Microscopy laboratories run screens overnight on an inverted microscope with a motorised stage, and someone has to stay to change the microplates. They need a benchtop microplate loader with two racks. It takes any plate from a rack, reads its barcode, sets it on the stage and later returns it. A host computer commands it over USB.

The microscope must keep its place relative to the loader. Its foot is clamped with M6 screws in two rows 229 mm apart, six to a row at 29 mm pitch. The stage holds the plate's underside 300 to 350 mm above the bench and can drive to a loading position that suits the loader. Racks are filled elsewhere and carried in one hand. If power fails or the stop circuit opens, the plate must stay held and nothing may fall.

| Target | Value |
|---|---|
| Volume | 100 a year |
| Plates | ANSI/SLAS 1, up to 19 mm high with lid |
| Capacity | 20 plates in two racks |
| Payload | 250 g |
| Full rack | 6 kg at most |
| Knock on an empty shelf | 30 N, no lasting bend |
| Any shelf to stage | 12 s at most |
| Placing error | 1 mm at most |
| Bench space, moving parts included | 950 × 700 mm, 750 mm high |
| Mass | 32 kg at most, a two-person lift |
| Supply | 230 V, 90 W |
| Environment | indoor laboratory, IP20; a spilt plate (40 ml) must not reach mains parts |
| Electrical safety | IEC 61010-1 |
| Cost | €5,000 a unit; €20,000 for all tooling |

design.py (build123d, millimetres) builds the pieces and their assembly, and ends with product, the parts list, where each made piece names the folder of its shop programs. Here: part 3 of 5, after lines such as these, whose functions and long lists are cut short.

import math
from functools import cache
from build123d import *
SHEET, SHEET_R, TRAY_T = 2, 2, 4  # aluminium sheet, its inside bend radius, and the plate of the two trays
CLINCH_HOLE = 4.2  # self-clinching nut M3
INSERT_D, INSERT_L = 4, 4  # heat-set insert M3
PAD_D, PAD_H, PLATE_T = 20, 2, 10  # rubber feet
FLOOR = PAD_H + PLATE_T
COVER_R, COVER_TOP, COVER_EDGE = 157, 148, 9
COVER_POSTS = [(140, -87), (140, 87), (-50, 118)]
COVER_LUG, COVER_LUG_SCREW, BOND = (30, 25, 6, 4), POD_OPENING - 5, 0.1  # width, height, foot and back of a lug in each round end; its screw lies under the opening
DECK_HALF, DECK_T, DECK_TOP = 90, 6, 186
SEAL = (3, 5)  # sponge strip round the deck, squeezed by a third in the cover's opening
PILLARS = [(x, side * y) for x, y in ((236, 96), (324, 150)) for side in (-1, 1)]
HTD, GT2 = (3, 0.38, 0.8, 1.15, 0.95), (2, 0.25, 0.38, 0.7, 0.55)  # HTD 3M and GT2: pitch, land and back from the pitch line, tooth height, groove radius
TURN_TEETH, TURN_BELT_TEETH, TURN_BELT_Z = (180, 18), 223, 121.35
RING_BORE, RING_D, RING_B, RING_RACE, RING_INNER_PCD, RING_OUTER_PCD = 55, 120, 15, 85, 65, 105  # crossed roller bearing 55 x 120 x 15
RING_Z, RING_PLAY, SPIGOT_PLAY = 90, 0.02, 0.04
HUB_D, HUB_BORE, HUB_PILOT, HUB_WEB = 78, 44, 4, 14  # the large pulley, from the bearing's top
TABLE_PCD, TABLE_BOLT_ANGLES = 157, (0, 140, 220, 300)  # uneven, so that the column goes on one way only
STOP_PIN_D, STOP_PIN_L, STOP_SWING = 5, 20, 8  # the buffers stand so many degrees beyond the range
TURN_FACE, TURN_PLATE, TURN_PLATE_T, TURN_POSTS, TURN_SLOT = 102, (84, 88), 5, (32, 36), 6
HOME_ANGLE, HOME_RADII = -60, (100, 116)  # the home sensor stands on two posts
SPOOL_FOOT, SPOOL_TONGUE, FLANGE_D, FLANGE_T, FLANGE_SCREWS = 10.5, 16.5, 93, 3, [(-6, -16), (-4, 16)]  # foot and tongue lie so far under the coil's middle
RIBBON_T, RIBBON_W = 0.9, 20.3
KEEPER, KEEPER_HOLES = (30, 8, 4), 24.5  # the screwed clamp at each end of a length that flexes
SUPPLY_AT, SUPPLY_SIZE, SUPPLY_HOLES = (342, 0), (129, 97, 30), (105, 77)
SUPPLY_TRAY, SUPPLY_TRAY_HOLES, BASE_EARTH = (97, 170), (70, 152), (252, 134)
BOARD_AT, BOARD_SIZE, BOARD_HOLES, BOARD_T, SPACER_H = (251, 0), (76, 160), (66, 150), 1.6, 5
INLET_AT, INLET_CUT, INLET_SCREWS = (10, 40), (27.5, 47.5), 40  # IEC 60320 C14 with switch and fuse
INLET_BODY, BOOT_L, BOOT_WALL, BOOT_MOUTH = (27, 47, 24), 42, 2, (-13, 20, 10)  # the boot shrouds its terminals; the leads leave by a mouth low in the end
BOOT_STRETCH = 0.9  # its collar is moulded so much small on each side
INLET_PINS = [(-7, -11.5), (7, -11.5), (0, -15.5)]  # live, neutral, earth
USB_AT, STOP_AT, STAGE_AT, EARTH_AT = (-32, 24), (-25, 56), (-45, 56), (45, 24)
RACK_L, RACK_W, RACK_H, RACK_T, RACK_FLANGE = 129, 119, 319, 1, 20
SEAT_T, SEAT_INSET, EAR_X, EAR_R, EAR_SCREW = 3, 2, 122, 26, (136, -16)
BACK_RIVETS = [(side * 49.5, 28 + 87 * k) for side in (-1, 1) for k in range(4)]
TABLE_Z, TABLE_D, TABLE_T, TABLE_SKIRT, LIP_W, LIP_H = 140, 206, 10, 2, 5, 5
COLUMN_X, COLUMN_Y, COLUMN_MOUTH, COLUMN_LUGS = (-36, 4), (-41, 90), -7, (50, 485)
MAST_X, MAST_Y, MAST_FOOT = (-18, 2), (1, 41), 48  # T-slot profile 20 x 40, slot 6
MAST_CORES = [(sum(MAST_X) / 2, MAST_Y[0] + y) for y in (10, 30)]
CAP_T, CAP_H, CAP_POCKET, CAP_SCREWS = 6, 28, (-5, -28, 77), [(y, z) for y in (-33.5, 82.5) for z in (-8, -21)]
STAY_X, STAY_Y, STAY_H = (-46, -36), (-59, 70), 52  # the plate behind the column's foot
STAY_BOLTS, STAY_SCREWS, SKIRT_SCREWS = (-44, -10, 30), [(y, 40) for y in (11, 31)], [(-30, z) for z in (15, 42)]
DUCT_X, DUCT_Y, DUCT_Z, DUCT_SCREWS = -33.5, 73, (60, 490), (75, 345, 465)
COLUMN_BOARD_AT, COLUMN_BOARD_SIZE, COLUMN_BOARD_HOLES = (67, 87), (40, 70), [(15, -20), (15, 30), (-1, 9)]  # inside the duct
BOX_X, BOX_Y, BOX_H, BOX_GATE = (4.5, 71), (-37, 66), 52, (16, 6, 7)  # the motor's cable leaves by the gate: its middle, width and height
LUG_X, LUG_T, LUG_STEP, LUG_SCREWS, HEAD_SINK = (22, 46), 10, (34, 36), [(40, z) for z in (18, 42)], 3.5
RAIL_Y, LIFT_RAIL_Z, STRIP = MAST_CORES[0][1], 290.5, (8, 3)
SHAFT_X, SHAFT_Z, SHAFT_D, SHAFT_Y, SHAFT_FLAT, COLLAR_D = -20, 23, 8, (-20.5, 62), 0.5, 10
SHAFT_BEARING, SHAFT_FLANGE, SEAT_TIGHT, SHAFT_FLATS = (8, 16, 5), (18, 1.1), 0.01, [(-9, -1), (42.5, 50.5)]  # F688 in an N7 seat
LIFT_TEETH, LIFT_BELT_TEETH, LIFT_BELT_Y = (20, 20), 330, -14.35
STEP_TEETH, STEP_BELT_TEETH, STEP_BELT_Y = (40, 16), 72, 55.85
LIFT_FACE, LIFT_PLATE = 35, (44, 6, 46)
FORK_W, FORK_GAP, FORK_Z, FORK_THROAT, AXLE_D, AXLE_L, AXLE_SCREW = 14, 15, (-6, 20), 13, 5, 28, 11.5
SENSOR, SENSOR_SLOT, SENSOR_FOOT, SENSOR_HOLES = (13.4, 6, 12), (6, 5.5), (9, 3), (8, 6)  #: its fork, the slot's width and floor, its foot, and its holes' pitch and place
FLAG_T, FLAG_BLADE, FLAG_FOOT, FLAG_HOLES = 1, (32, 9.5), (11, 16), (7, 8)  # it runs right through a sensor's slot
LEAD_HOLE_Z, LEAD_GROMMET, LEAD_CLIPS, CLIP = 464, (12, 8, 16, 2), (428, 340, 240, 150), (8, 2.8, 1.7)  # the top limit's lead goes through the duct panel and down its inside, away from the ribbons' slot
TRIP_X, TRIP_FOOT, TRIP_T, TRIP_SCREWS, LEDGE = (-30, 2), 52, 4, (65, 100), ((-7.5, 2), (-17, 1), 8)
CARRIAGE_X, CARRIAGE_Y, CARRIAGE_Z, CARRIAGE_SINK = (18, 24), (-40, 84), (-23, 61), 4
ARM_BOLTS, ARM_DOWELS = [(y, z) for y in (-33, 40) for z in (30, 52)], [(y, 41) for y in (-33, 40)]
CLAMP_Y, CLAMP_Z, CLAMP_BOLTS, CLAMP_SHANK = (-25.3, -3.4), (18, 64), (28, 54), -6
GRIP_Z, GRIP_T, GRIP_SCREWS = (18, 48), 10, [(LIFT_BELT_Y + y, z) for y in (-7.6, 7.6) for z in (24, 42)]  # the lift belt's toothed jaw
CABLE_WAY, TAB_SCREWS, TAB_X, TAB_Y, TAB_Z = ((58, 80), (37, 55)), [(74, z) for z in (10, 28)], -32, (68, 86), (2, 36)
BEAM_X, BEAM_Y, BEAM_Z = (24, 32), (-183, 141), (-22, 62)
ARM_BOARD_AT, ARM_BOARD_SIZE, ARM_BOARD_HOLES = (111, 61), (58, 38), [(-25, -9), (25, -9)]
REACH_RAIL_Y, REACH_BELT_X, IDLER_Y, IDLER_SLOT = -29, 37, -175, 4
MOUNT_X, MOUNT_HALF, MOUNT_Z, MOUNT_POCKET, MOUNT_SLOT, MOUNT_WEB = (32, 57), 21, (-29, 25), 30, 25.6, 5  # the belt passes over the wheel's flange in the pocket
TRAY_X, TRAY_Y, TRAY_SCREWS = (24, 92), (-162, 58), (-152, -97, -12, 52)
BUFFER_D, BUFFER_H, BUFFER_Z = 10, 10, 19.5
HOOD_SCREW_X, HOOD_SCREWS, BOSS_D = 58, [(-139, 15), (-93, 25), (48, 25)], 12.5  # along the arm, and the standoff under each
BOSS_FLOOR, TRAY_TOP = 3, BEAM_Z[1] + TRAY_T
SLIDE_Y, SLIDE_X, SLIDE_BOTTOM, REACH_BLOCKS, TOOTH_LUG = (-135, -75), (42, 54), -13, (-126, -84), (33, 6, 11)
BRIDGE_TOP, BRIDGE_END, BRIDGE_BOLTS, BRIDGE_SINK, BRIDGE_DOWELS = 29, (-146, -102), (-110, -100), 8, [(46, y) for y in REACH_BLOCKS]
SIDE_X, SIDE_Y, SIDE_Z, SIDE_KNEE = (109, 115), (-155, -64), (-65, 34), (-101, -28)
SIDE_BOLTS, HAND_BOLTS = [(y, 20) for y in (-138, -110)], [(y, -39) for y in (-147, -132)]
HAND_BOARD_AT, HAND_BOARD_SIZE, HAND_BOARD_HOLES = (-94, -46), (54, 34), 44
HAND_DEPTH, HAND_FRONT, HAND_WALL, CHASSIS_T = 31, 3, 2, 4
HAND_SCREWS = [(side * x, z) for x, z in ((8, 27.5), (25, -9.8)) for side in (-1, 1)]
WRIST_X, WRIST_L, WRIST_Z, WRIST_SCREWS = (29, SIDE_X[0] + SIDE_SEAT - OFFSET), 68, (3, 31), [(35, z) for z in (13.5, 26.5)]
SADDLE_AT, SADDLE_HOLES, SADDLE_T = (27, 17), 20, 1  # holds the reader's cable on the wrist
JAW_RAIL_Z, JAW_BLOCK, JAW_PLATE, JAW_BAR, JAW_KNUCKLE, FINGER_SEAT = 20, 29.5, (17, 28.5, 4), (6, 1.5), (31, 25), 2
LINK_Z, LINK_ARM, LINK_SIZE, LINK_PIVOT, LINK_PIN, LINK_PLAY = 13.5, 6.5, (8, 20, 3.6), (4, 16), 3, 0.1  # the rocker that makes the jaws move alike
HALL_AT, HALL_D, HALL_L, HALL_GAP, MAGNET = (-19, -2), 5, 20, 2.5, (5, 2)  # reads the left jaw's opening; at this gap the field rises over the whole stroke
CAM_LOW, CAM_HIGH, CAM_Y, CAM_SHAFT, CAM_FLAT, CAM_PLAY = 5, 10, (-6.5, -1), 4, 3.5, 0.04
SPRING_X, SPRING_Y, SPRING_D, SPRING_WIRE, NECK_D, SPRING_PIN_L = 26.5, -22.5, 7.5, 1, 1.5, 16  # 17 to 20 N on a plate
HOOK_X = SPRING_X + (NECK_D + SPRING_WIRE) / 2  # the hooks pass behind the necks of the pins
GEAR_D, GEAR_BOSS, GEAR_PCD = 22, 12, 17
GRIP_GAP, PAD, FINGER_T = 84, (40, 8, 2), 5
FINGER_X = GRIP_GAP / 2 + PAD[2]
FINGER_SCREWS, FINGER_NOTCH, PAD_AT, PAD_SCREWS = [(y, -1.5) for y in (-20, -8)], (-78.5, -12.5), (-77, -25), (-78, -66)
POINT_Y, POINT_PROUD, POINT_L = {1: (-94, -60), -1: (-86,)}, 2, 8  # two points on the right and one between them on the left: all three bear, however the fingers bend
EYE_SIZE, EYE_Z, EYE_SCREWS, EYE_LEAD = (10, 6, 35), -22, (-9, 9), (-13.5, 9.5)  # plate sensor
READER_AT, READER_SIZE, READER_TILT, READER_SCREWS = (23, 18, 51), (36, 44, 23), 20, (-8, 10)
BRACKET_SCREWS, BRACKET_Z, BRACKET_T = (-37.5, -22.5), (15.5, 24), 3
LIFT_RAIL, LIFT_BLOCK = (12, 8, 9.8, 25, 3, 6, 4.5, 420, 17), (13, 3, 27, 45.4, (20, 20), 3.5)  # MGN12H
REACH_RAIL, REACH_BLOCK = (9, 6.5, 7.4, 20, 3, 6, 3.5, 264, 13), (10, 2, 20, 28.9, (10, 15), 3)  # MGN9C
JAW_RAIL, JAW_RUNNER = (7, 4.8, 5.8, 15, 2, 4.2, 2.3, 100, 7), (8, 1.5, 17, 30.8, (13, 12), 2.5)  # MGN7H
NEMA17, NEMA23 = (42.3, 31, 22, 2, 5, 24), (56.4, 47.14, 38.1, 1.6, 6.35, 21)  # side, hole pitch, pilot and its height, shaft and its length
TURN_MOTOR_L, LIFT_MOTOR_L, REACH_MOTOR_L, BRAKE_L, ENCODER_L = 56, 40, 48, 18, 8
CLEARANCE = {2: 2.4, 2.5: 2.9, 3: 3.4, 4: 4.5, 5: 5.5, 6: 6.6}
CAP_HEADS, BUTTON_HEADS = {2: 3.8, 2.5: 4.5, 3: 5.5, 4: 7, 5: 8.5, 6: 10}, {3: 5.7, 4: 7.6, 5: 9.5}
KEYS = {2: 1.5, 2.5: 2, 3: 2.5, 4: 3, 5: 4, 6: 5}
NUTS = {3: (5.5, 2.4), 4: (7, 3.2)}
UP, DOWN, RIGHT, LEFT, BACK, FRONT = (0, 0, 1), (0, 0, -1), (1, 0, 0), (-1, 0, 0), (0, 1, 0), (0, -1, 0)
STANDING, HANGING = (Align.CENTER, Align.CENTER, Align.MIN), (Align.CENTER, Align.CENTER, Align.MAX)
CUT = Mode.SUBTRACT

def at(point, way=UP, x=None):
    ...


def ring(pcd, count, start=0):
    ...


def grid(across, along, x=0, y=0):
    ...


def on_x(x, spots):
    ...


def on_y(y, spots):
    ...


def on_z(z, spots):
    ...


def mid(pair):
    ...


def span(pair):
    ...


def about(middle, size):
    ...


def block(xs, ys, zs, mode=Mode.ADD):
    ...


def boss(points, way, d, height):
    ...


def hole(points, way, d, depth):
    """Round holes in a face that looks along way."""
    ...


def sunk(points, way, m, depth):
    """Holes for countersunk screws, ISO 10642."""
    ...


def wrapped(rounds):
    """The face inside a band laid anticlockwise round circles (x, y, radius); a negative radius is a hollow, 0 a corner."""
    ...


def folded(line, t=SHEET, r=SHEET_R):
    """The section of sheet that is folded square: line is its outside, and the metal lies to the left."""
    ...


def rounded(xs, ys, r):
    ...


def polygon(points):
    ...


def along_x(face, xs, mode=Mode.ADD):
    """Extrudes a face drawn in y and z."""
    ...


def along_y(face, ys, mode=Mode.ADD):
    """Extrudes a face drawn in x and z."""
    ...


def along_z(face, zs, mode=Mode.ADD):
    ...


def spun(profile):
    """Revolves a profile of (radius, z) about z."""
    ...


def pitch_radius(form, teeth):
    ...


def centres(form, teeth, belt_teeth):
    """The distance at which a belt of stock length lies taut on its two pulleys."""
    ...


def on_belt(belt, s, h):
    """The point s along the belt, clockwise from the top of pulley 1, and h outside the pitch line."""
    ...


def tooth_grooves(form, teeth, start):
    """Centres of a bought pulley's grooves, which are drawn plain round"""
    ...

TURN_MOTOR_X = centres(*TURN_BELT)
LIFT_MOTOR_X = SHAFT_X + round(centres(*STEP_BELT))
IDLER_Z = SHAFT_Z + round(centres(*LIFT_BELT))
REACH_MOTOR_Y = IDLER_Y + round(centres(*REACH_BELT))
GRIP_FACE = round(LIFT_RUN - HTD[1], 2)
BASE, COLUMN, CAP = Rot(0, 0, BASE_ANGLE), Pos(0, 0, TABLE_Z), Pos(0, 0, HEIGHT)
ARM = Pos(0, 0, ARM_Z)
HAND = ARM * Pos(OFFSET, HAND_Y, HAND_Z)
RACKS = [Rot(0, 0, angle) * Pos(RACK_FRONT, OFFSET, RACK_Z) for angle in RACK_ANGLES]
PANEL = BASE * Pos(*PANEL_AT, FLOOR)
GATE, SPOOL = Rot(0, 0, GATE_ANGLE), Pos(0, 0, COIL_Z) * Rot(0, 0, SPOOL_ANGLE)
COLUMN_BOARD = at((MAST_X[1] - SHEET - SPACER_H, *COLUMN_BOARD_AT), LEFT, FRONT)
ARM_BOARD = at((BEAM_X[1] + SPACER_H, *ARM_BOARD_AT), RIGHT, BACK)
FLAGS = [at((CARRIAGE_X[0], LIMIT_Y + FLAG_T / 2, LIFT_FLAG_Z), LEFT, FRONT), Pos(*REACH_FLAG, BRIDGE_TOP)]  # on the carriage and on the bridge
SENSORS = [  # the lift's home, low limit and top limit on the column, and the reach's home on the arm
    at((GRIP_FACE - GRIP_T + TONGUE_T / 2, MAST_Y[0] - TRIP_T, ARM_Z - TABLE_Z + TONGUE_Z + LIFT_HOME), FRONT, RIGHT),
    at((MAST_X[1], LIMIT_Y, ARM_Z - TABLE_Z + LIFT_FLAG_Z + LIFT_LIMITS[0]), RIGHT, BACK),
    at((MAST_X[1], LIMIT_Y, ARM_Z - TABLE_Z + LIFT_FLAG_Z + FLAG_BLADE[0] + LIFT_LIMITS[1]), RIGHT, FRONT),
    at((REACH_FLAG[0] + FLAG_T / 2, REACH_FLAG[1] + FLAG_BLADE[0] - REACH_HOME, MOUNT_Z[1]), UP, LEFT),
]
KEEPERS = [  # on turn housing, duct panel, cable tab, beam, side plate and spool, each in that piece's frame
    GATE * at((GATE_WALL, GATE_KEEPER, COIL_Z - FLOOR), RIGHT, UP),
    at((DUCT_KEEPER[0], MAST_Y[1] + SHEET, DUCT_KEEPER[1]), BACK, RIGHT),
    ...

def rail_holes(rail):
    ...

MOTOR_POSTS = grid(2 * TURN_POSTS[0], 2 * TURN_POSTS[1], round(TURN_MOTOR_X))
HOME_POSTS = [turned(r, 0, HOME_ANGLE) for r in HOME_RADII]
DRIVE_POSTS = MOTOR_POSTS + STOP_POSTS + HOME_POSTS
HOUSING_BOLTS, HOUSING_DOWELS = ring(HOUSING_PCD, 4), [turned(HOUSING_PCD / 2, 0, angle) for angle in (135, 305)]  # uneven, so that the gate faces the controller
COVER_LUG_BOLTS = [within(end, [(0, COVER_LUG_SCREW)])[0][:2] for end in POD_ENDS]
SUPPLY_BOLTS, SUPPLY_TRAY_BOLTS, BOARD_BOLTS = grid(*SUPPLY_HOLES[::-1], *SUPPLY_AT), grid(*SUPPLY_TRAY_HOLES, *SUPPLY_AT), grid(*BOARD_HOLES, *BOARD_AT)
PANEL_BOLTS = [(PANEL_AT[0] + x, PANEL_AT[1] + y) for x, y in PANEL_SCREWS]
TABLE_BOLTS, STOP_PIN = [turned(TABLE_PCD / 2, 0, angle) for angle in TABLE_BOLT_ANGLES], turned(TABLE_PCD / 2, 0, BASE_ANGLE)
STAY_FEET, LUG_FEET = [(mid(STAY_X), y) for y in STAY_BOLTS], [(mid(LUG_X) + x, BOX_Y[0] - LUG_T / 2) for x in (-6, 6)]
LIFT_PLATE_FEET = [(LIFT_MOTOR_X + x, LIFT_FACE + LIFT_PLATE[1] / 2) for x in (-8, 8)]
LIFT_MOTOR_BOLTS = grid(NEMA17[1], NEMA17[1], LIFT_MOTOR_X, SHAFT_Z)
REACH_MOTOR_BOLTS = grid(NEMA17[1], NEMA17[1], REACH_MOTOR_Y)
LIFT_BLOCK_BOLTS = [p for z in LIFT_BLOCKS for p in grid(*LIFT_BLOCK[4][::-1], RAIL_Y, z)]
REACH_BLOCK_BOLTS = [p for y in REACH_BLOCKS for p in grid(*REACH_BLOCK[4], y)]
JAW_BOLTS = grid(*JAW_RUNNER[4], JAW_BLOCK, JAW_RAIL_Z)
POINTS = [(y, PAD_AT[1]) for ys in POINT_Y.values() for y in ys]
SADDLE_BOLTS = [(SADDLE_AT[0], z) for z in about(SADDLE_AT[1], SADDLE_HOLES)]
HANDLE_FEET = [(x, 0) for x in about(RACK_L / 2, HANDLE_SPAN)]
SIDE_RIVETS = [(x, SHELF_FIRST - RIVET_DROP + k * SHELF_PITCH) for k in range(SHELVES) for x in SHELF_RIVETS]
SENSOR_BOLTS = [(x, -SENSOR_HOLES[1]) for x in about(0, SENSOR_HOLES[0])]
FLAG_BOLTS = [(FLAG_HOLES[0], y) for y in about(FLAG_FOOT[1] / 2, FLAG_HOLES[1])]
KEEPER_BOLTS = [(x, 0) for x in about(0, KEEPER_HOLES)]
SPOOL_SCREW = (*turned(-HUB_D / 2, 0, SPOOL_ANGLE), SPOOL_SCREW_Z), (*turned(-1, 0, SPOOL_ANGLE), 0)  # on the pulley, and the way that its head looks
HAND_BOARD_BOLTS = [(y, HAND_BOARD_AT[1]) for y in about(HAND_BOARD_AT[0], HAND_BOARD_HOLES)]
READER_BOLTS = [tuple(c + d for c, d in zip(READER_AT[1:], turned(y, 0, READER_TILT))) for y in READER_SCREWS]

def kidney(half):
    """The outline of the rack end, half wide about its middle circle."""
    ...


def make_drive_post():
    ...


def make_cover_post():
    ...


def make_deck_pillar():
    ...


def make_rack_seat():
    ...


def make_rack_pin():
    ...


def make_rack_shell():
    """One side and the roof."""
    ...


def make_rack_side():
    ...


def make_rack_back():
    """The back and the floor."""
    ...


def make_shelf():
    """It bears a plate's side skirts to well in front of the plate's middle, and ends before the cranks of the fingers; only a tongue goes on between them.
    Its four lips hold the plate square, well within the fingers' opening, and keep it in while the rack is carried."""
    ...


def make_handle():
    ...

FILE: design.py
def make_finger_pad():
    with BuildPart() as pad:
        along_z(rounded(about(0, PAD[0]), about(0, PAD[1]), 1), (0, PAD[2]))
        sunk([(y - PAD_AT[0], 0, PAD[2]) for y in PAD_SCREWS], UP, 2, PAD[2])
        hole([(y - PAD_AT[0], 0, PAD[2]) for y, _ in POINTS], UP, 3.2, PAD[2])
    return pad.part


def make_cam():
    """A quarter turn opens each jaw by the difference of its half axes. Its bore slides on the shaft's flat, with retaining compound; its rim is greased."""
    with BuildPart() as cam:
        with BuildSketch():
            Ellipse(CAM_HIGH, CAM_LOW, rotation=90)
            with BuildSketch(mode=CUT):
                Circle((CAM_SHAFT + CAM_PLAY) / 2)
                with Locations((0, CAM_FLAT + CAM_PLAY / 2)):
                    Rectangle(CAM_SHAFT, CAM_SHAFT, mode=CUT)
        extrude(amount=span(CAM_Y))
    return cam.part


def make_jaw_spring():  # a tension spring with two hooks, drawn as a tube
    with BuildPart() as spring:
        Cylinder(SPRING_D / 2, 2 * HOOK_X, align=STANDING)
        hole([(0, 0, 0)], DOWN, SPRING_D - 2 * SPRING_WIRE, 2 * HOOK_X)
    return spring.part


def make_reader_bracket():
    face, high, (ay, az), (by, bz) = READER_AT[0] - READER_SIZE[0] / 2, BRACKET_Z[1], *READER_BOLTS
    with BuildPart() as bracket:
        along_z(folded([(BRACKET_SCREWS[0] - 6, CHASSIS_T), (face, CHASSIS_T), (face, CHASSIS_T + 28)], BRACKET_T, BRACKET_T), BRACKET_Z)
        along_x(wrapped([(CHASSIS_T + 7, high, 0), (CHASSIS_T + 28, high, 0), (by, bz, 7), (ay, az, 7)]), (face - BRACKET_T, face))
        hole([(x, CHASSIS_T, JAW_RAIL_Z) for x in BRACKET_SCREWS], FRONT, CLEARANCE[3], BRACKET_T)
        hole(on_x(face, READER_BOLTS), RIGHT, 4.2, BRACKET_T)  # wide, so that the reader can be aimed
    return bracket.part


# ======== Bought parts
def screw_size(name):
    standard, size = name.split()
    m, length = (float(v) for v in size[1:].split("x"))
    return standard, m, length


@cache
def screw(name):
    standard, m, length = screw_size(name)
    r, tip = m / 2, 0.12 * m
    shank = [(0, -length), (r - tip, -length), (r, tip - length)]
    with BuildPart() as part:
        if standard == "ISO4762":
            spun([*shank, (r, 0), (CAP_HEADS[m] / 2, 0), (CAP_HEADS[m] / 2, 0.9 * m), (CAP_HEADS[m] / 2 - 0.09 * m, m), (0, m)])
        elif standard == "ISO7380":
            spun([*shank, (r, 0), (0, 0)])
            head, high = BUTTON_HEADS[m] / 2, 0.55 * m
            with BuildSketch(Plane.XZ):
                with BuildLine():
                    Polyline((0.4 * m, high), (0, high), (0, 0), (head, 0), (head, 0.08 * m))
                    RadiusArc((0.4 * m, high), (head, 0.08 * m), m)
                make_face()
            revolve(axis=Axis.Z)
        elif standard == "ISO10642":
            spun([*shank, (r, -0.62 * m), (1.12 * m, 0), (0, 0)])
        else:
            spun([*shank, (r, 0), (0, 0)])
        key = KEYS[m] * {"ISO4762": 1, "ISO4026": 0.6}.get(standard, 0.8)
        with BuildSketch(Plane.XY.offset(part.part.bounding_box().max.Z)):
            RegularPolygon(key / 2, 6, major_radius=False)
        extrude(amount=-0.42 * m, mode=CUT)
    return part.part


@cache
def nut(m, flats, high):
    with BuildPart() as part:
        with BuildSketch():
            RegularPolygon(flats / 2, 6, major_radius=False)
            Circle(m / 2, mode=CUT)
        extrude(amount=high)
    return part.part


@cache
def sleeve(bore, d, length):
    with BuildPart() as part:
        Cylinder(d / 2, length, align=STANDING)
        hole([(0, 0, 0)], DOWN, bore, length)
    return part.part


@cache
def dowel(d, length):
    with BuildPart() as part:
        Cylinder(d / 2, length, align=STANDING)
        chamfer(part.edges().filter_by(GeomType.CIRCLE), 0.1 * d)
    return part.part


@cache
def rubber_foot(d, high):
    with BuildPart() as part:
        Cone(0.42 * d, d / 2, high, align=HANGING)
    return part.part


def make_rivet():
    with BuildPart() as rivet:
        with BuildSketch(Plane.XZ):
            with BuildLine():
                Polyline((2.6, 0), (1.5, 0), (1.5, -2 * RACK_T), (2.6, -2 * RACK_T))
                RadiusArc((2.6, -2 * RACK_T), (0, -2 * RACK_T - 1.7), 2.9)
                Line((0, -2 * RACK_T - 1.7), (0, 1.7))
                RadiusArc((0, 1.7), (2.6, 0), 2.9)
            make_face()
        revolve(axis=Axis.Z)
    return rivet.part


def make_slot_nut():
    with BuildPart() as part:
        along_x(polygon([(-4.9, 0), (-4.9, -1.7), (-3.3, -3.5), (3.3, -3.5), (4.9, -1.7), (4.9, 0)]), (-6, 6))
        hole([(0, 0, 0)], UP, 4, 3.5)
    return part.part


def standoff(length):
    with BuildPart() as part:
        with BuildSketch():
            RegularPolygon(NUTS[4][0] / 2, 6, major_radius=False)
        extrude(amount=length)
        boss([(0, 0, 0)], DOWN, 4, 5)
        hole([(0, 0, length)], UP, 4, 9)
    return part.part


def make_spring_pin():
    neck = about(-SPRING_Y - JAW_RUNNER[0], SPRING_WIRE + 0.2)
    with BuildPart() as pin:
        spun([(0, 0), (1.2, 0), (1.5, 0.4), (1.5, neck[0]), (NECK_D / 2, neck[0]), (NECK_D / 2, neck[1]), (1.5, neck[1]), (1.5, SPRING_PIN_L), (0, SPRING_PIN_L)])
    return pin.part


def make_link_pivot():
    """A shoulder screw; its shoulder seats on z = 0."""
    d, length = LINK_PIVOT
    with BuildPart() as pivot:
        spun([(0, -CHASSIS_T), (1.2, -CHASSIS_T), (1.5, 0.3 - CHASSIS_T), (1.5, 0), (d / 2, 0), (d / 2, length), (3.5, length), (3.5, length + 3), (0, length + 3)])
        with BuildSketch(Plane.XY.offset(length + 3)):
            RegularPolygon(KEYS[2.5] / 2, 6, major_radius=False)
        extrude(amount=-2, mode=CUT)
    return pivot.part


def make_grip_point():
    with BuildPart() as point:
        spun([(0, 0), (1.5, 0), (1.5, 1.5 - POINT_L), (0.03, -POINT_L), (0, -POINT_L)])
        with BuildSketch():
            RegularPolygon(0.75, 6, major_radius=False)
        extrude(amount=-2, mode=CUT)
    return point.part


def make_clinch_nut():
    with BuildPart() as part:
        spun([(1.5, -0.9), (CLINCH_HOLE / 2, -0.9), (CLINCH_HOLE / 2, 0), (3.15, 0), (3.15, 1.5), (1.5, 1.5)])
    return part.part


def make_idler_nut():
    with BuildPart() as part:
        add([nut(5, 8, 4.7), sleeve(5, 7.5, 6.2)])
    return part.part


def make_ribbon_clamp():  # without its sprung tongue
    length, wide, high = KEEPER
    with BuildPart() as clamp:
        along_z(rounded(about(0, length), about(0, wide), 1), (0, high))
        block(about(0, RIBBON_W + 0.2), about(0, wide), (0, 3 * RIBBON_T), CUT)
        hole(on_z(high, KEEPER_BOLTS), UP, 3.2, high)
    return clamp.part


def make_cable_saddle():
    with BuildPart() as saddle:
        along_z(rounded(about(0, SADDLE_HOLES + 7), about(0, 7), 3), (0, SADDLE_T))
        along_y(wrapped([(-2.6, 0, 0), (2.6, 0, 0), (0, 1.5, 2.6)]), about(0, 7))
        along_y(rounded(about(0, 3.1), (-3, 3.05), 1.5), about(0, 7), CUT)
        block(about(0, 10), about(0, 7), (-3, 0), CUT)
        hole([(x, 0, SADDLE_T) for x in about(0, SADDLE_HOLES)], UP, CLEARANCE[3], SADDLE_T)
    return saddle.part


def make_deck_seal():
    """Drawn as thick as it is bought."""
    with BuildPart() as seal:
        along_z(kidney(DECK_HALF + SEAL[0]), (0, SEAL[1]))
        along_z(kidney(DECK_HALF), (0, SEAL[1]), CUT)
    return seal.part


def make_mains_terminal():
    """A fully insulated push-on receptacle; the tab enters at z = 0."""
    with BuildPart() as terminal:
        along_z(rounded(about(0, 3.8), about(0, 7.2), 0.8), (-14, 0))
        block(about(0, 0.76), about(0, 4.9), (-8, 0), CUT)
    return terminal.part


def make_grommet():
    with BuildPart() as grommet:
        spun([(1.1, -CHASSIS_T), (2, -CHASSIS_T), (2, 0), (3, 0), (3, 1), (1.1, 1)])
    return grommet.part


def make_lead_grommet():
    """The panel's face lies on z = 0."""
    d, bore, flange, t = LEAD_GROMMET
    with BuildPart() as grommet:
        spun([(bore / 2, -SHEET - t), (flange / 2, -SHEET - t), (flange / 2, -SHEET), (d / 2, -SHEET), (d / 2, 0), (flange / 2, 0), (flange / 2, t), (bore / 2, t)])
        fillet(grommet.edges().filter_by(GeomType.CIRCLE).filter_by(lambda e: abs(e.arc_center.Z + SHEET / 2) > t), 0.4 * t)
    return grommet.part


def make_wire_clip():
    """Stuck on z = 0; the lead runs along y."""
    side, high, bore = CLIP
    with BuildPart() as clip:
        block(about(0, side), about(0, side), (0, (high - bore) / 2))
        along_y(rounded(about(0, high + 1), (0, high), 0.5), about(0, side / 2))
        block((-bore / 2, side), about(0, side), about(high / 2, bore), CUT)
    return clip.part


def make_insert():
    with BuildPart() as insert:
        spun([(1.5, -INSERT_L), (INSERT_D / 2, -INSERT_L), (INSERT_D / 2, 0), (1.5, 0)])
    return insert.part


def make_inlet_boot():
    """In the inlet's frame; it is stretched over the inlet's body."""
    (wide, high, deep), (mouth_y, mouth_w, mouth_h), rim = INLET_BODY, BOOT_MOUTH, -SHEET - 1
    with BuildPart() as boot:
        along_z(rounded(about(0, wide + 2 * BOOT_WALL), about(0, high + 2 * BOOT_WALL), 2 + BOOT_WALL), (-BOOT_L, rim))
        along_z(rounded(about(0, wide), about(0, high), 2), (BOOT_WALL - BOOT_L, -deep), CUT)
        along_z(rounded(about(0, wide - 2 * BOOT_STRETCH), about(0, high - 2 * BOOT_STRETCH), 2 - BOOT_STRETCH), (-deep, rim), CUT)
        along_z(rounded(about(0, mouth_w), about(mouth_y, mouth_h), 3), (-BOOT_L, rim), CUT)
    return boot.part


def make_buffer():
    with BuildPart() as buffer:
        Cylinder(BUFFER_D / 2, BUFFER_H, align=STANDING)
        Cylinder(2, 8, align=HANGING)
    return buffer.part


def stepper_case(nema, length):
    """The flange's face lies on z = 0, the shaft points up."""
    side, pitch, pilot, pilot_h, shaft, _ = nema
    with BuildPart() as case:
        Box(side, side, length, align=HANGING)
        chamfer(case.edges().filter_by(Axis.Z), 4.5 if nema is NEMA17 else 3)
        boss([(0, 0, 0)], UP, pilot, pilot_h)
        hole([(0, 0, pilot_h)], UP, shaft + 0.1, length - 2)
        hole([(0, 0, -8)], UP, side / 2 + 0.4, length - 18)
        if nema is NEMA17:
            hole(on_z(0, grid(pitch, pitch)), UP, 3, 4.5)
        else:
            hole(on_z(0, grid(pitch, pitch)), UP, 5.1, 5)
            for x, y in grid(pitch, pitch):
                along_z(rounded(sorted((x - math.copysign(4.8, x), 2 * x)), sorted((y - math.copysign(4.8, y), 2 * y)), 4.7), (-length, -5), CUT)
    return case.part


def stepper_rotor(nema, length):
    side, _, _, _, d, out = nema
    with BuildPart() as rotor:
        boss([(0, 0, 4.2 - length)], UP, d, length - 4.2 + out)
        boss([(0, 0, 10.05 - length)], UP, side / 2, length - 18.1)
        block((d / 2 - 0.5, d), (-d, d), (out - 15, out), CUT)
    return rotor.part


def make_motor_brake():
    with BuildPart() as brake:
        Cylinder(20, BRAKE_L, align=HANGING)
        chamfer(brake.edges().filter_by(GeomType.CIRCLE), 1)
    return brake.part


def make_motor_encoder():
    with BuildPart() as encoder:
        along_z(wrapped([(0, 0, 15), (19, -7, 1), (19, 7, 1)]), (-ENCODER_L, 0))
        block((16, 20), (-6, 6), (-6, -2), CUT)  # keyed socket
    return encoder.part

def toothed_wheel(form, teeth, flange_d, start):
    """Teeth between two flanges, about z = 0, in the open BuildPart. Returns half its width."""
    face, flange = (10.3, 1.2) if form is HTD else (7, 1)
    Cylinder(pitch_radius(form, teeth) - form[1], face)
    hole(on_z(face / 2, tooth_grooves(form, teeth, start)), UP, 2 * form[4], face)
    boss([(0, 0, face / 2), (0, 0, -face / 2 - flange)], UP, flange_d, flange)
    return face / 2 + flange


def pulley(form, teeth, flange_d, hub_d, hub_l, bore, set_screw, start):
    """The belt's middle lies on z = 0 and the hub below; the set screw points along x."""
    with BuildPart() as part:
        half = toothed_wheel(form, teeth, flange_d, start)
        boss([(0, 0, -half)], DOWN, hub_d, hub_l)
        hole([(0, 0, half)], UP, bore, 2 * half + hub_l)
        hole([(hub_d / 2, 0, -half - hub_l / 2)], RIGHT, set_screw, hub_d / 2)
    return part.part


def idler_wheel(form, teeth, flange_d, start):
    with BuildPart() as part:
        half = toothed_wheel(form, teeth, flange_d, start)
        hole([(0, 0, half)], UP, 8.06, 2 * half)
        hole([(0, 0, half - 2)], UP, 10.06, 2 * half - 4)
    return part.part


def idler_core(length, width):
    """The inner rings of an idler's two ball bearings, on their sleeve."""
    with BuildPart() as part:
        Cylinder(4, length)
        Cylinder(5, width - 4.06)
        Cylinder(AXLE_D / 2, length, mode=CUT)
    return part.part


def toothed_belt(belt, width):  # its round teeth are drawn as trapezoids
    (pitch, land, back, high, groove), teeth, count = belt
    r1, r2 = (pitch_radius(belt[0], n) + back for n in teeth)
    tooth = [(-0.85 * groove, -land), (-0.45 * groove, -land - high), (0.45 * groove, -land - high), (0.85 * groove, -land)]
    with BuildPart() as part:
        along_z(wrapped([(0, 0, r1), (centres(*belt), 0, r2)]), about(0, width))
        along_z(polygon([on_belt(belt, (k + 0.5) * pitch + s, h) for k in range(count) for s, h in tooth]), about(0, width), CUT)
    return part.part


def rail_section(rail, play=0.0):
    w, h, waist = rail[0] / 2 + play, rail[1] + play, rail[2] / 2 + play
    half = [(w, -play), (w, 0.55 * rail[1]), (waist, 0.7 * rail[1]), (w, 0.85 * rail[1]), (w, h)]
    return polygon(half + [(-y, z) for y, z in half[::-1]])


def profile_rail(rail):
    _, high, _, _, m, head, sink, length, _ = rail
    spots = [(x, 0, high) for x in rail_holes(rail)]
    with BuildPart() as part:
        along_x(rail_section(rail), about(0, length))
        hole(spots, UP, m + 0.45, high)
        hole(spots, UP, head, sink)
    return part.part


def rail_block(rail, sizes):
    top, gap, wide, length, pitches, deep = sizes
    with BuildPart() as part:
        block(about(0, length), about(0, wide - 0.6), (gap, top - 0.3))
        block(about(0, 0.64 * length), about(0, wide), (gap, top))
        along_x(rail_section(rail, 0.03), about(0, length), CUT)
        hole(on_z(top, grid(*pitches)), UP, rail[4], deep)
    return part.part


def make_turn_outer_ring():
    r, spots = RING_RACE / 2, on_z(RING_B, ring(RING_OUTER_PCD, 8))
    with BuildPart() as part:
        spun([(r + 0.05, 0), (RING_D / 2 - 0.6, 0), (RING_D / 2, 0.6), (RING_D / 2, RING_B), (r + 0.05, RING_B), (r + 0.05, RING_B / 2 + 3), (r + 3.05, RING_B / 2), (r + 0.05, RING_B / 2 - 3)])
        hole(spots, UP, CLEARANCE[5], RING_B)
        hole(spots, UP, 9.5, 5.4)
    return part.part


def make_turn_inner_ring():
    r = RING_RACE / 2
    with BuildPart() as part:
        spun([(RING_BORE / 2, 0), (r, 0), (r, RING_B / 2 - 3), (r + 3, RING_B / 2), (r, RING_B / 2 + 3), (r, RING_B), (RING_BORE / 2 + 0.6, RING_B), (RING_BORE / 2, RING_B - 0.6)])
        hole(on_z(RING_B, ring(RING_INNER_PCD, 8)), UP, 5, RING_B)
    return part.part


def make_shaft_inner_ring():
    with BuildPart() as part:
        add(sleeve(SHAFT_D, 10.6, SHAFT_BEARING[2]))
        with Locations((0, 0, 1.5)):
            add(sleeve(SHAFT_D, 11.6, 2))
    return part.part


def make_shaft_outer_ring():
    with BuildPart() as part:
        add(sleeve(10.66, *SHAFT_BEARING[1:]))
        add(sleeve(SHAFT_BEARING[1] - 1, *SHAFT_FLANGE))
        hole([(0, 0, 3.53)], UP, 11.66, 2.06)
    return part.part


def make_slot_sensor():
    """Its base lies on z = 0 and its slot runs along y; the beam crosses at y = 0, 2 under the top."""
    (wide, long, high), (slot, floor), (foot, t) = SENSOR, SENSOR_SLOT, SENSOR_FOOT
    with BuildPart() as sensor:
        block(about(0, wide), about(0, long), (0, high))
        block(about(0, wide), (-foot, 0), (0, t))
        block(about(0, slot), about(0, long), (floor, high), CUT)
        hole(on_z(t, SENSOR_BOLTS), UP, 3.2, t)
    return sensor.part


def make_home_sensor():
    """It lies along x, and looks at the turn axis."""
    with BuildPart() as sensor:
        block((TABLE_PCD / 2 + STOP_PIN_D / 2 + 1, HOME_RADII[1] + 10), (-5, 5), (0, 8))
        hole([(r, 0, 8) for r in HOME_RADII], UP, CLEARANCE[4], 8)
    return sensor.part


def make_rack_switch():
    """Screwed up into the deck, whose underside is z = 0; the plunger is drawn pressed."""
    with BuildPart() as switch:
        add(nut(2, 11, 3).moved(Pos(0, 0, -3)))
        boss([(0, 0, -22)], UP, 8, 22 + DECK_T + 1)
        boss([(0, 0, 0)], UP, 3, DECK_T + SEAT_T)
    return switch.part


def make_power_supply():
    length, wide, high = SUPPLY_SIZE
    with BuildPart() as supply:
        Box(length, wide, high, align=STANDING)
        block((length / 2 - 17, length / 2), about(0, wide), (8, high), CUT)
        block((length / 2 - 15, length / 2 - 2), about(0, 68), (8, 21))
        hole([(length / 2 - 8, 9.5 * k, 21) for k in range(-3, 4)], UP, 7, 4)  # L, N, earth, -V, -V, +V, +V
        with GridLocations(8, 9, 12, 9) as vents:
            spots = [(p.position.X - 8.5, p.position.Y, high) for p in vents]
        hole(spots, UP, 4.5, 1)
        hole(on_z(0, grid(*SUPPLY_HOLES)), DOWN, 3, 3)
    return supply.part


def make_mains_inlet():
    """The flange seats on z = 0; the cord comes from +z."""
    with BuildPart() as inlet:
        along_z(wrapped([(20, 0, 5), (13.5, 23.7, 2), (-13.5, 23.7, 2), (-20, 0, 5), (-13.5, -23.7, 2), (13.5, -23.7, 2)]), (0, 3))
        along_z(rounded(about(0, INLET_BODY[0]), about(0, INLET_BODY[1]), 2), (-INLET_BODY[2], 0))
        along_z(polygon([(-12, -5.5), (-12, -17), (-7.5, -21.5), (7.5, -21.5), (12, -17), (12, -5.5)]), (-14, 3), CUT)
        for x, y in INLET_PINS:
            block(about(x, 2), about(y, 4), (-14, -1))
            block(about(x, 0.8), about(y, 4.8), (-32, -24))
        block((-11, 11), (-3.5, 4), (3, 3.6))  # fuse drawer
        along_y(polygon([(-9, 3), (9, 3), (9, 6.5), (0, 4.5), (-9, 4)]), (8, 20))  # rocker
        sunk([(x, 0, 3) for x in about(0, INLET_SCREWS)], UP, 3, 3)
    return inlet.part


def panel_socket(d, mouth):
    with BuildPart() as socket:
        boss([(0, 0, 0)], UP, d + 3, 2)
        boss([(0, 0, 0)], DOWN, d, 16)
        along_z(mouth, (-7, 2), CUT)
    return socket.part


def make_link_plug():
    with BuildPart() as plug:
        boss([(0, 0, 0)], DOWN, 8, 8)
        boss([(0, 0, 0)], UP, 14, 14)
    return plug.part


def make_gear_motor():
    with BuildPart() as motor:
        Cylinder(GEAR_D / 2, 21.7, align=HANGING)
        boss([(0, 0, -21.7)], DOWN, GEAR_D - 0.4, 32)
        boss([(0, 0, -53.7)], DOWN, GEAR_D - 2, ENCODER_L)
        boss([(0, 0, 0)], UP, GEAR_BOSS, 2)
        hole([(0, 0, 2)], UP, CAM_SHAFT + 0.06, 12)
        hole([(0, 0, -4)], UP, 8, 3.06)
        hole(on_z(0, ring(GEAR_PCD, 4, 45)), UP, 2.5, 4.6)
    return motor.part


def make_gear_shaft():
    with BuildPart() as shaft:
        boss([(0, 0, -9.9)], UP, CAM_SHAFT, 21.9)
        boss([(0, 0, -7.03)], UP, 7.9, 3)
        block((CAM_FLAT - CAM_SHAFT / 2, CAM_SHAFT), (-3, 3), (4, 12), CUT)
    return shaft.part


def make_plate_sensor():
    """Its front lies on y = 0, and its two lenses look out under the keel."""
    w, t, h = EYE_SIZE
    with BuildPart() as sensor:
        block(about(0, w), (0, t), (EYE_Z, EYE_Z + h))
        hole([(x, 0, EYE_Z + 2.5) for x in (-2.2, 2.2)], FRONT, 3, 0.8)
        hole([(0, 0, z) for z in EYE_SCREWS], FRONT, 2, 4)
    return sensor.part


def reader_section(grow=0.0):
    w, _, h = READER_SIZE
    return rounded(about(0, w + 2 * grow), about(0, h + 2 * grow), 4 + grow)


def make_reader_head():
    w, length, h = READER_SIZE
    with BuildPart() as head:
        along_y(reader_section(), about(0, length))
        chamfer(head.edges().group_by(Axis.Y)[0], 1.5)
        along_y(rounded(about(0, w - 8), about(0, h - 7), 2), (-length / 2, 1 - length / 2), CUT)
        hole([(0, 1 - length / 2, 0)], FRONT, 12, 5)
        hole([(x, 1 - length / 2, z) for x, z in grid(21, 9)], FRONT, 3.5, 1)
        hole([(-w / 2, y, 0) for y in READER_SCREWS], LEFT, 3, 5)
        boss([(w / 2, length / 2 - 6, 4)], RIGHT, 6, 5)  # cable outlet
    return head.part


def make_reader_frame():
    w, length, h = READER_SIZE
    with BuildPart() as frame:
        along_y(reader_section(1), (2 - length / 2, 12))
        along_y(reader_section(), about(0, length), CUT)
        block((-w, 4 - w / 2), about(0, length), (-h, h), CUT)
        block((-w, w), about(0, length), (-h, 3 - h / 2), CUT)
        along_x(rounded((-length, 5), (-1, h), 5), (w / 2 - 8, w), CUT)
        block((-w, w), (-length, -12), (h / 2 - 1, h), CUT)
    return frame.part


# ======== Where the moving groups lie
TURN_MOTOR = BASE * Pos(TURN_MOTOR_X, 0, TURN_FACE)
TURN_PINION = BASE * Pos(TURN_MOTOR_X, 0, TURN_BELT_Z)
LIFT_MOTOR = COLUMN * at((LIFT_MOTOR_X, LIFT_FACE, SHAFT_Z), BACK, UP)
LIFT_PINION = COLUMN * at((LIFT_MOTOR_X, STEP_BELT_Y, SHAFT_Z), BACK, UP)
STEP_WHEEL = COLUMN * at((SHAFT_X, STEP_BELT_Y, SHAFT_Z), BACK, UP)
LIFT_WHEEL = COLUMN * at((SHAFT_X, LIFT_BELT_Y, SHAFT_Z), FRONT, UP)
LIFT_IDLER = COLUMN * at((SHAFT_X, LIFT_BELT_Y, IDLER_Z), FRONT, UP)
SHAFT_BEARINGS = [COLUMN * at((SHAFT_X, y, SHAFT_Z), way) for y, way in zip(MAST_Y, (BACK, FRONT))]
REACH_MOTOR = ARM * at((MOUNT_X[1], REACH_MOTOR_Y, 0), LEFT, FRONT)
REACH_WHEEL = ARM * at((REACH_BELT_X, REACH_MOTOR_Y, 0), LEFT, FRONT)
REACH_IDLER = ARM * at((REACH_BELT_X, IDLER_Y, 0), LEFT, BACK)
GEAR_MOTOR = HAND * at((0, CHASSIS_T, 0), FRONT, UP)
HAND_BOARD = ARM * at((SIDE_X[0] - SPACER_H, *HAND_BOARD_AT), LEFT, BACK)
LINK = HAND * at((0, 0, LINK_Z), FRONT, RIGHT)
HALL = HAND * at((HALL_AT[0], HALL_GAP - JAW_BAR[1], HALL_AT[1]), BACK)
SADDLE = HAND * at((WRIST_X[1], *SADDLE_AT), RIGHT, UP)
SLOT_SENSORS = [frame * sensor for frame, sensor in zip((COLUMN, COLUMN, COLUMN, ARM), SENSORS)]
RIBBON_CLAMPS = [frame * keeper for frame, keeper in zip((BASE * Pos(0, 0, FLOOR), COLUMN, ARM, ARM, ARM, SPOOL), KEEPERS)]
MAST_FIXINGS = [((mid(MAST_X), MAST_Y[0], z), FRONT, TRIP_T) for z in TRIP_SCREWS] + [((mid(MAST_X), MAST_Y[1], z), BACK, SHEET) for z in DUCT_SCREWS]
WASHER_T, STAR_T, RUNNER_TOP = 0.8, 0.5, JAW_RUNNER[0] + JAW_PLATE[2]
COVER_WASHERS = [BASE * Pos(point) for point in on_z(COVER_TOP, COVER_POSTS) + on_z(FLOOR + COVER_LUG[2], COVER_LUG_BOLTS)]
INLET = PANEL * at(*on_y(0, [INLET_AT]), BACK, LEFT)
PANEL_STUD, BASE_STUD = PANEL * at(*on_y(-SHEET, [EARTH_AT]), FRONT, RIGHT), BASE * Pos(*BASE_EARTH, FLOOR)
EARTH_TAGS = [stud * Pos(0, 0, STAR_T + z) for stud, z in ((PANEL_STUD, 0), (PANEL_STUD, WASHER_T + NUTS[4][1]), (BASE_STUD, 0), (BASE_STUD, WASHER_T))]


def spots(frame, points, way):
    return [frame * at(p, way) for p in points]


def mirrored(points):
    return [(-x, *rest) for x, *rest in points]


# ======== Screws: what they hold, their standard, their body and their places. Those on moving links and in pulleys go in with medium thread lock
SCREWS = {
    "housing": ("ISO10642 M5x20", "base", spots(BASE, on_z(PAD_H, HOUSING_BOLTS), DOWN)),
    "pillars": ("ISO10642 M5x20", "base", spots(BASE, on_z(PAD_H, PILLARS), DOWN)),
    "posts": ("ISO10642 M4x20", "base", spots(BASE, on_z(PAD_H, DRIVE_POSTS + COVER_POSTS), DOWN)),
    "supply": ("ISO10642 M3x6", "base", spots(BASE, on_z(FLOOR, SUPPLY_BOLTS), DOWN)),  # 2 mm in the supply's floor; a longer screw would pass the 3 mm that it allows
    "supply tray": ("ISO7380 M4x10", "base", spots(BASE, on_z(FLOOR + TRAY_T, SUPPLY_TRAY_BOLTS), UP)),
    "base earth": ("ISO7380 M4x10", "base", [EARTH_TAGS[3] * Pos(0, 0, WASHER_T)]),
    "controller": ("ISO4762 M3x12", "base", spots(BASE, on_z(FLOOR + SPACER_H + BOARD_T, BOARD_BOLTS), UP)),
    "panel": ("ISO7380 M4x8", "base", spots(BASE, on_z(FLOOR + SHEET, PANEL_BOLTS), UP)),
    "inlet": ("ISO10642 M3x8", "base", spots(PANEL, on_y(3, [(x, INLET_AT[1]) for x in about(INLET_AT[0], INLET_SCREWS)]), BACK)),
    "earth": ("ISO7380 M4x12", "base", spots(PANEL, on_y(0, [EARTH_AT]), BACK)),
    "outer ring": ("ISO4762 M5x20", "base", spots(BASE, on_z(RING_Z + RING_B - 5.4, ring(RING_OUTER_PCD, 8, 22.5)), UP)),
    "turn motor": ("ISO4762 M5x10", "base", spots(TURN_MOTOR, on_z(-5, grid(NEMA23[1], NEMA23[1])), DOWN)),
    "turn plate": ("ISO7380 M4x12", "base", spots(BASE, on_z(TURN_FACE + TURN_PLATE_T, MOTOR_POSTS), UP)),
    "home sensor": ("ISO7380 M4x16", "base", spots(BASE, on_z(TURN_FACE + 8, HOME_POSTS), UP)),
    "cover": ("ISO7380 M4x14", "base", [washer * Pos(0, 0, WASHER_T) for washer in COVER_WASHERS]),
    "deck": ("ISO10642 M5x20", "base", spots(BASE, on_z(DECK_TOP, PILLARS), UP)),
    "seats": ("ISO4762 M4x8", "base", [rack * Pos(*EAR_SCREW) for rack in RACKS]),
    **{use: (f"ISO7380 M3x{length}", body, spots(clamp, on_z(KEEPER[2], KEEPER_BOLTS), UP))
       for clamp, (use, length, body) in zip(RIBBON_CLAMPS, (("gate clamp", 10, "base"), ("duct clamp", 6, "column"), ("tab clamp", 6, "arm"), ("beam clamp", 10, "arm"), ("side clamp", 8, "slide"),
                                                             ("spool clamp", 8, "column")))},
    **{use: (f"ISO7380 M3x{length}", body, spots(sensor, on_z(SENSOR_FOOT[1], SENSOR_BOLTS), UP))
       for sensor, (use, length, body) in zip(SLOT_SENSORS, (("lift home", 6, "column"), ("low limit", 6, "column"), ("top limit", 6, "column"), ("reach home", 8, "arm")))},
    **{use: ("ISO7380 M3x6", body, spots(ARM * flag, on_z(FLAG_T, FLAG_BOLTS), UP)) for flag, (use, body) in zip(FLAGS, (("lift flag", "arm"), ("reach flag", "slide")))},
    **{f"handle {k + 1}": ("ISO7380 M4x8", "base", spots(rack, on_z(RACK_H - RACK_T, HANDLE_FEET), DOWN)) for k, rack in enumerate(RACKS)},
    "turn pinion": ("ISO4026 M3x4", "turn rotor", spots(TURN_PINION, [(NEMA23[4] / 2 + 3.5, 0, -9.85)], RIGHT)),
    "inner ring": ("ISO4762 M5x25", "column", spots(Pos(), on_z(RING_Z + RING_B + HUB_WEB, ring(RING_INNER_PCD, 8)), UP)),
    "spool": ("ISO10642 M3x25", "column", [Pos(0, 0, RING_Z + RING_B) * at(*SPOOL_SCREW)]),
    "spool flange": ("ISO7380 M3x8", "column", spots(SPOOL, on_z(-SPOOL_FOOT - FLANGE_T, FLANGE_SCREWS), DOWN)),
    "turntable": ("ISO10642 M4x20", "column", spots(COLUMN, on_z(0, TABLE_BOLTS), UP)),
    "mast": ("ISO10642 M5x70", "column", spots(COLUMN, on_z(-TABLE_T, MAST_CORES), DOWN)),
    "stay feet": ("ISO10642 M5x20", "column", spots(COLUMN, on_z(-TABLE_T, STAY_FEET), DOWN)),
    "lift plate": ("ISO10642 M3x16", "column", spots(COLUMN, on_z(-TABLE_T, LIFT_PLATE_FEET), DOWN)),
    "lug feet": ("ISO10642 M3x16", "column", spots(COLUMN, on_z(-TABLE_T, LUG_FEET), DOWN)),
    "stay": ("ISO4762 M4x16", "column", spots(COLUMN, on_x(STAY_X[0] + 4.5, STAY_SCREWS), LEFT)),
    "lift rail": ("ISO4762 M3x8", "column", spots(COLUMN, [(MAST_X[1] + LIFT_RAIL[1] - LIFT_RAIL[6], RAIL_Y, LIFT_RAIL_Z + z) for z in rail_holes(LIFT_RAIL)], RIGHT)),
    "trip bracket": ("ISO7380 M4x10", "column", [COLUMN * at(p, way) * Pos(0, 0, t + WASHER_T) for p, way, t in MAST_FIXINGS[:2]]),
    "duct": ("ISO7380 M4x8", "column", [COLUMN * at(p, way) * Pos(0, 0, t + WASHER_T) for p, way, t in MAST_FIXINGS[2:]]),
    "column board": ("ISO7380 M3x6", "column", spots(COLUMN * COLUMN_BOARD, on_z(BOARD_T, COLUMN_BOARD_HOLES), UP)),
    "idler axle": ("ISO4026 M3x4", "column", spots(COLUMN, [(SHAFT_X - AXLE_D / 2 - 4, LIFT_BELT_Y + AXLE_SCREW, IDLER_Z)], LEFT)),
    "lift motor": ("ISO7380 M3x10", "column", spots(COLUMN, on_y(LIFT_FACE + LIFT_PLATE[1], LIFT_MOTOR_BOLTS), BACK)),
    "cap": ("ISO10642 M5x20", "column", spots(CAP, on_z(0, MAST_CORES), UP)),
    "tension": ("ISO10642 M4x18", "column", spots(CAP, [(SHAFT_X, LIFT_BELT_Y, 0)], UP)),
    "column cover": ("ISO7380 M3x8", "column", spots(CAP, on_x(COLUMN_X[0], CAP_SCREWS), LEFT)),
    "cover skirt": ("ISO4762 M3x10", "column", spots(COLUMN, on_x(STAY_X[0] + HEAD_SINK, SKIRT_SCREWS), LEFT)),
    "motor box": ("ISO4762 M3x10", "column", spots(COLUMN, on_y(BOX_Y[0] - LUG_T + HEAD_SINK, LUG_SCREWS), FRONT)),
    "lift wheel": ("ISO4026 M3x3", "lift shaft", spots(LIFT_WHEEL, [(SHAFT_D / 2 - SHAFT_FLAT + 3, 0, -10.1)], RIGHT)),
    "step wheel": ("ISO4026 M5x10", "lift shaft", spots(STEP_WHEEL, [(SHAFT_D / 2 - SHAFT_FLAT + 10, 0, -10.1)], RIGHT)),
    "lift pinion": ("ISO4026 M3x4", "lift rotor", spots(LIFT_PINION, [(NEMA17[4] / 2 + 3.5, 0, -9.85)], RIGHT)),
    "carriage": ("ISO4762 M3x8", "arm", spots(ARM, on_x(CARRIAGE_X[1] - CARRIAGE_SINK, LIFT_BLOCK_BOLTS), RIGHT)),
    "belt block": ("ISO10642 M4x16", "arm", spots(ARM, [(CARRIAGE_X[1], mid((CLAMP_Y[0], CLAMP_SHANK)), z) for z in CLAMP_BOLTS], RIGHT)),
    "belt jaw": ("ISO4762 M3x20", "arm", spots(ARM, on_x(GRIP_FACE - GRIP_T, GRIP_SCREWS), LEFT)),
    "cable tab": ("ISO7380 M3x6", "arm", spots(ARM, on_x(CARRIAGE_X[0] - SHEET, TAB_SCREWS), LEFT)),
    "beam": ("ISO10642 M4x14", "arm", spots(ARM, on_x(BEAM_X[1], ARM_BOLTS), RIGHT)),
    "reach rail": ("ISO4762 M3x8", "arm", spots(ARM, [(BEAM_X[1] + REACH_RAIL[1] - REACH_RAIL[6], REACH_RAIL_Y + y, 0) for y in rail_holes(REACH_RAIL)], RIGHT)),
    "reach motor": ("ISO4762 M3x35", "arm", spots(ARM, on_x(BEAM_X[0] + 2, REACH_MOTOR_BOLTS), LEFT)),
    "reach idler": ("ISO4762 M5x25", "arm", spots(ARM, [(2 * REACH_BELT_X - BEAM_X[1], IDLER_Y, 0)], RIGHT)),
    "arm board": ("ISO4762 M3x12", "arm", spots(ARM * ARM_BOARD, on_z(BOARD_T, ARM_BOARD_HOLES), UP)),
    "tray": ("ISO7380 M3x8", "arm", spots(ARM, [(mid(BEAM_X), y, TRAY_TOP) for y in TRAY_SCREWS], UP)),
    "hood": ("ISO4762 M4x10", "arm", spots(ARM, [(HOOD_SCREW_X, y, TRAY_TOP + length + BOSS_FLOOR) for y, length in HOOD_SCREWS], UP)),
    "reach wheel": ("ISO4026 M3x6", "reach rotor", spots(REACH_WHEEL, [(NEMA17[4] / 2 + 5.5, 0, -8)], RIGHT)),
    "slide block": ("ISO4762 M3x10", "slide", spots(ARM, on_x(SLIDE_X[1] - 4.5, REACH_BLOCK_BOLTS), RIGHT)),
    "bridge": ("ISO4762 M4x20", "slide", spots(ARM, [(mid(SLIDE_X), y, BRIDGE_TOP - BRIDGE_SINK) for y in BRIDGE_BOLTS], UP)),
    "side plate": ("ISO10642 M4x16", "slide", spots(ARM, on_x(SIDE_X[1], SIDE_BOLTS), RIGHT)),
    "hand": ("ISO10642 M4x16", "slide", spots(ARM, on_x(SIDE_X[1], HAND_BOLTS), RIGHT)),
    "hand board": ("ISO4762 M3x12", "slide", spots(ARM, on_x(SIDE_X[0] - SPACER_H - BOARD_T, HAND_BOARD_BOLTS), LEFT)),
    "wrist": ("ISO10642 M3x12", "slide", spots(HAND, on_y(0, WRIST_SCREWS), FRONT)),
    "saddle": ("ISO7380 M3x8", "slide", spots(HAND, on_x(WRIST_X[1] + SADDLE_T, SADDLE_BOLTS), RIGHT)),
    "gear motor": ("ISO10642 M2.5x8", "slide", spots(HAND, on_y(0, ring(GEAR_PCD, 4, 45)), FRONT)),
    "jaw rail": ("ISO4762 M2x6", "slide", spots(HAND, [(x, JAW_RAIL[6] - JAW_RAIL[1], JAW_RAIL_Z) for x in rail_holes(JAW_RAIL)], FRONT)),
    "plate sensor": ("ISO10642 M2x6", "slide", spots(HAND, [(0, -HAND_DEPTH, z) for z in EYE_SCREWS], FRONT)),
    "hand cover": ("ISO7380 M3x10", "slide", spots(HAND, on_y(CHASSIS_T, HAND_SCREWS), BACK)),
    "reader bracket": ("ISO7380 M3x6", "slide", spots(HAND, [(x, CHASSIS_T + BRACKET_T, JAW_RAIL_Z) for x in BRACKET_SCREWS], BACK)),
    "reader": ("ISO7380 M3x6", "slide", spots(HAND, on_x(READER_AT[0] - READER_SIZE[0] / 2 - BRACKET_T, READER_BOLTS), LEFT)),
}
for hand, flip, out, inward in (("right", list, RIGHT, LEFT), ("left", mirrored, LEFT, RIGHT)):
    SCREWS[f"{hand} jaw"] = ("ISO4762 M2x6", f"{hand} jaw", spots(HAND, flip(on_y(-RUNNER_TOP, JAW_BOLTS)), FRONT))
    SCREWS[f"{hand} finger"] = ("ISO7380 M3x10", f"{hand} jaw", spots(HAND, flip(on_x(FINGER_X + FINGER_T, FINGER_SCREWS)), out))
    SCREWS[f"{hand} pad"] = ("ISO10642 M2x6", f"{hand} jaw", spots(HAND, flip([(GRIP_GAP / 2, y, PAD_AT[1]) for y in PAD_SCREWS]), inward))
SCREW_KINDS = {"ISO4762": "Cap screw", "ISO7380": "Button screw", "ISO10642": "Countersunk screw", "ISO4026": "Set screw"}
RIVETS = [spots(rack, points, way) for rack in RACKS for points, way in ((on_y(-RACK_W / 2, SIDE_RIVETS), FRONT), (on_y(RACK_W / 2, SIDE_RIVETS), BACK), (on_x(RACK_L, BACK_RIVETS), RIGHT))]


def fitted(standard):
    return [place * screw(standard) for kind, _, places in SCREWS.values() if kind == standard for place in places]


def screw_piece(standard):
    return f"{SCREW_KINDS[standard.split()[0]]} {standard.split()[1]}"


def copies(piece, last, first=1):
    return [f"{piece}-{k}" for k in range(first, last + 1)]


def screws(use):
    """The copies' names of the screws that hold this."""
    standard, _, places = SCREWS[use]
    before = sum(len(SCREWS[other][2]) for other in list(SCREWS)[: list(SCREWS).index(use)] if SCREWS[other][0] == standard)
    return copies(screw_piece(standard), before + len(places), before + 1)

if __name__ == "__main__":
    drive_post, cover_post, pillar, seat, rack_pin, rack_switch = make_drive_post(), make_cover_post(), make_deck_pillar(), make_rack_seat(), make_rack_pin(), make_rack_switch()
    rack_shell, rack_side, rack_back, shelf, handle, rivet = make_rack_shell(), make_rack_side(), make_rack_back(), make_shelf(), make_handle(), make_rivet()
